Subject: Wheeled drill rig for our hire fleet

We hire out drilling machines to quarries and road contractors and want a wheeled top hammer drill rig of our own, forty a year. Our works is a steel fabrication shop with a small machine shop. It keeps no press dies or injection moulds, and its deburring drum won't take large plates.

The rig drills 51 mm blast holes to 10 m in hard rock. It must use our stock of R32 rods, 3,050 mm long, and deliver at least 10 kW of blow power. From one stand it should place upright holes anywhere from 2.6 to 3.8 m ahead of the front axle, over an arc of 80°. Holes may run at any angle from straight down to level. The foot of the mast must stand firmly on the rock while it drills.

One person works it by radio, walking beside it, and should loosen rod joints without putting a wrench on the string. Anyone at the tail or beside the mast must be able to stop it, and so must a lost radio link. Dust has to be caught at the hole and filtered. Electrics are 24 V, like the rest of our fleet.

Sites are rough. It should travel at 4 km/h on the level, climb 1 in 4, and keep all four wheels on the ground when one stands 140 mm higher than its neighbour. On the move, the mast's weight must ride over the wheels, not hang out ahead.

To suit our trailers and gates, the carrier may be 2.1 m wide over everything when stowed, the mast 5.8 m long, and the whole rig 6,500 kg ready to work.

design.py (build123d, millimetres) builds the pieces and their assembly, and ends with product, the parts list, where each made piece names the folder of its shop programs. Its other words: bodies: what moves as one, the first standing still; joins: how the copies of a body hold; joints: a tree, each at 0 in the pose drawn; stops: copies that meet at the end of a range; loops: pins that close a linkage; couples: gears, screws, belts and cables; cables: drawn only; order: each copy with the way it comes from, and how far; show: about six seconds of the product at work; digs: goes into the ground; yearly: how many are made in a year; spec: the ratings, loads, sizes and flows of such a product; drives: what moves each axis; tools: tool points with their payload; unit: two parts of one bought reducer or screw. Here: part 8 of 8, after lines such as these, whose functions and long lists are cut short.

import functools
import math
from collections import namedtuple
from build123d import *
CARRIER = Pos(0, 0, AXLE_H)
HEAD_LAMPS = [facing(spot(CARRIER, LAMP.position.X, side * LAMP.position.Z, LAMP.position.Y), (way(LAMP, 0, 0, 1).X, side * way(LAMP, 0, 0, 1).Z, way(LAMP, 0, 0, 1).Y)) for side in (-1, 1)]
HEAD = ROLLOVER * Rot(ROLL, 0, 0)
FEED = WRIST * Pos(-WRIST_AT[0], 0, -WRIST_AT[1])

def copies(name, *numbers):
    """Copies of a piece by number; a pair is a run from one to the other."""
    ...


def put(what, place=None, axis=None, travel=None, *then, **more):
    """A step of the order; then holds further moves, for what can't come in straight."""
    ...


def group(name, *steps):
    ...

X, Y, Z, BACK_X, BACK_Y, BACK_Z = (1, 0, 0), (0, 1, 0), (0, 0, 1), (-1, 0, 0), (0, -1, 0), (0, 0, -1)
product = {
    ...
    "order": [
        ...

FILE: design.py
        group("slide 1",
            put(["Slide block-1"]),
            put(["Slide pad-1"], FEED, X, 50),
        ),
        put(["@slide 1"], FEED, BACK_X, 250),
        put(copies("Slide bolt", 1, 2), HEAD, BACK_Y, 1250),
        group("slide 2",
            put(["Slide block-2"]),
            put(["Slide pad-2"], FEED, BACK_X, 50),
        ),
        put(["@slide 2"], CARRIER, X, 80, (BACK_Y, 850)),
        put(copies("Slide bolt", 3, 4), HEAD, BACK_Y, 1250),
        group("slide 3",
            put(["Slide block-3"]),
            put(["Slide pad-3"], FEED, X, 50),
        ),
        put(["@slide 3"], FEED, Z, 124, (BACK_X, 250)),
        put(copies("Slide bolt", 5, 6), HEAD, BACK_Y, 1250),
        group("slide 4",
            put(["Slide block-4"]),
            put(["Slide pad-4"], FEED, BACK_X, 50),
        ),
        put(["@slide 4"], FEED, X, 53, (Y, 2250)),
        put(copies("Slide bolt", 7, 8), HEAD, BACK_Y, 1250),
        put(["Boom valves-1"], CARRIER, BACK_Y, 900),
        put(copies("Valve bolt", (5, 7)), HEAD, BACK_Y, 1250),
        put(["Valve bolt-8"], HEAD, BACK_Y, 22, (X, 60), (Y, 2250)),
        put(["Extension barrel-1", "Extension piston rod-1"], FEED, Z, 1749, (BACK_X, 150)),
        put(["Eye pin 40-9"], FEED, BACK_X, 200),
        put(["Keeper screw-24"], FEED, BACK_X, 50),
        put(["Grease nipple-24"], FEED, BACK_X, 50),
        put(["Small pin 30-1"], FEED, BACK_X, 150),
        put(["Keeper screw-26"], FEED, BACK_X, 100),
        put(["Grease nipple-26"], FEED, BACK_X, 100),
        put(["Drill rod-1"], FEED, BACK_Z, 3100),
        put(["Button bit-1"], FEED, BACK_Z, 150),
        group("lid",
            put(["Lid-1"]),
            put(["Bay wall-1"], CARRIER, BACK_Y, 50),
            put(["Bay wall-2"], CARRIER, Y, 50),
            put(copies("Hose hoop", 1, 2), CARRIER, Z, 150),
        ),
        put(["@lid"], CARRIER, Z, 4150),
        put(copies("Lid screw", 1, 2), CARRIER, Z, 4150),
        put(copies("Lid screw", 3, 4), CARRIER, X, 950),
        put(["Rain cap-1"], CARRIER, Z, 3250),
        group("left cover",
            put(["Left cover-1"]),
            put(["Head lamp-1"], HEAD_LAMPS[0], Z, 350),
            put(["Cover washer-8"], HEAD_LAMPS[0], BACK_Z, 2300),
            put(["Head lamp screw-1"], HEAD_LAMPS[0], BACK_Z, 2300),
            put(["Vent-1"], CARRIER, BACK_Y, 50),
            put(["Grip-1"], CARRIER, BACK_Y, 50),
            put(copies("Vent screw", 1, 2), CARRIER, BACK_Y, 50),
            put(copies("Cover washer", 10, 11, 14, 15), CARRIER, Y, 500),
            put(copies("Vent nut", 1, 2), CARRIER, Y, 500),
            put(copies("Grip screw", 1, 2), CARRIER, Y, 500),
        ),
        put(["@left cover"], CARRIER, BACK_Y, 1250),
        group("right cover",
            put(["Right cover-1"]),
            put(["Head lamp-2"], HEAD_LAMPS[1], Z, 350),
            put(["Cover washer-9"], HEAD_LAMPS[1], BACK_Z, 2300),
            put(["Head lamp screw-2"], HEAD_LAMPS[1], BACK_Z, 2300),
            put(["Vent-2"], CARRIER, Y, 50),
            put(["Grip-2"], CARRIER, Y, 50),
            put(copies("Vent screw", 3, 4), CARRIER, Y, 50),
            put(copies("Cover washer", 12, 13, 16, 17), CARRIER, BACK_Y, 500),
            put(copies("Vent nut", 3, 4), CARRIER, BACK_Y, 500),
            put(copies("Grip screw", 3, 4), CARRIER, BACK_Y, 500),
        ),
        put(["@right cover"], CARRIER, Y, 1250),
        put(copies("Cover washer", 1, 2), CARRIER, BACK_Y, 850),
        put(copies("Cover washer", 3, 4), CARRIER, Y, 850),
        put(copies("Quarter screw", 1, 2), CARRIER, BACK_Y, 850),
        put(copies("Quarter screw", 3, 4), CARRIER, Y, 850),
        group("left grille",
            put(["Grille-1"]),
            put(["Hatch-1"], CARRIER, BACK_Y, 50),
            put([*copies("Hinge foot", 1, 2), *copies("Hinge leaf", 1, 2)], CARRIER, BACK_Y, 50),
            put(["Latch foot-1", "Latch tongue-1"], CARRIER, BACK_Y, 50),
        ),
        put(["@left grille"], CARRIER, BACK_Y, 850),
        group("right grille",
            put(["Grille-2"]),
            put(["Hatch-2"], CARRIER, Y, 50),
            put([*copies("Hinge foot", 3, 4), *copies("Hinge leaf", 3, 4)], CARRIER, Y, 50),
            put(["Latch foot-2", "Latch tongue-2"], CARRIER, Y, 50),
        ),
        put(["@right grille"], CARRIER, Y, 850),
        put(copies("Grille screw", (1, 4)), CARRIER, BACK_Y, 850),
        put(copies("Grille screw", (5, 8)), CARRIER, Y, 850),
        group("tail panel",
            put(["Tail panel-1"]),
            put(["Stop station-1", "Stop button-1"], CARRIER, X, 50),
            put(["Stop station-2", "Stop button-2"], CARRIER, X, 100),
            put(["Master switch-1", "Master key-1"], CARRIER, X, 100),
            put(copies("Stop screw", (1, 6)), CARRIER, X, 100),
        ),
        put(["@tail panel"], CARRIER, Z, 4300),
        put(copies("Tail screw", (1, 4)), CARRIER, X, 150),
        put(["Tail cap-1"], CARRIER, Z, 3550),
        put(copies("Cover washer", (5, 7)), CARRIER, Z, 3450),
        put(copies("Cap screw", (1, 3)), CARRIER, Z, 3500),
    ],
}
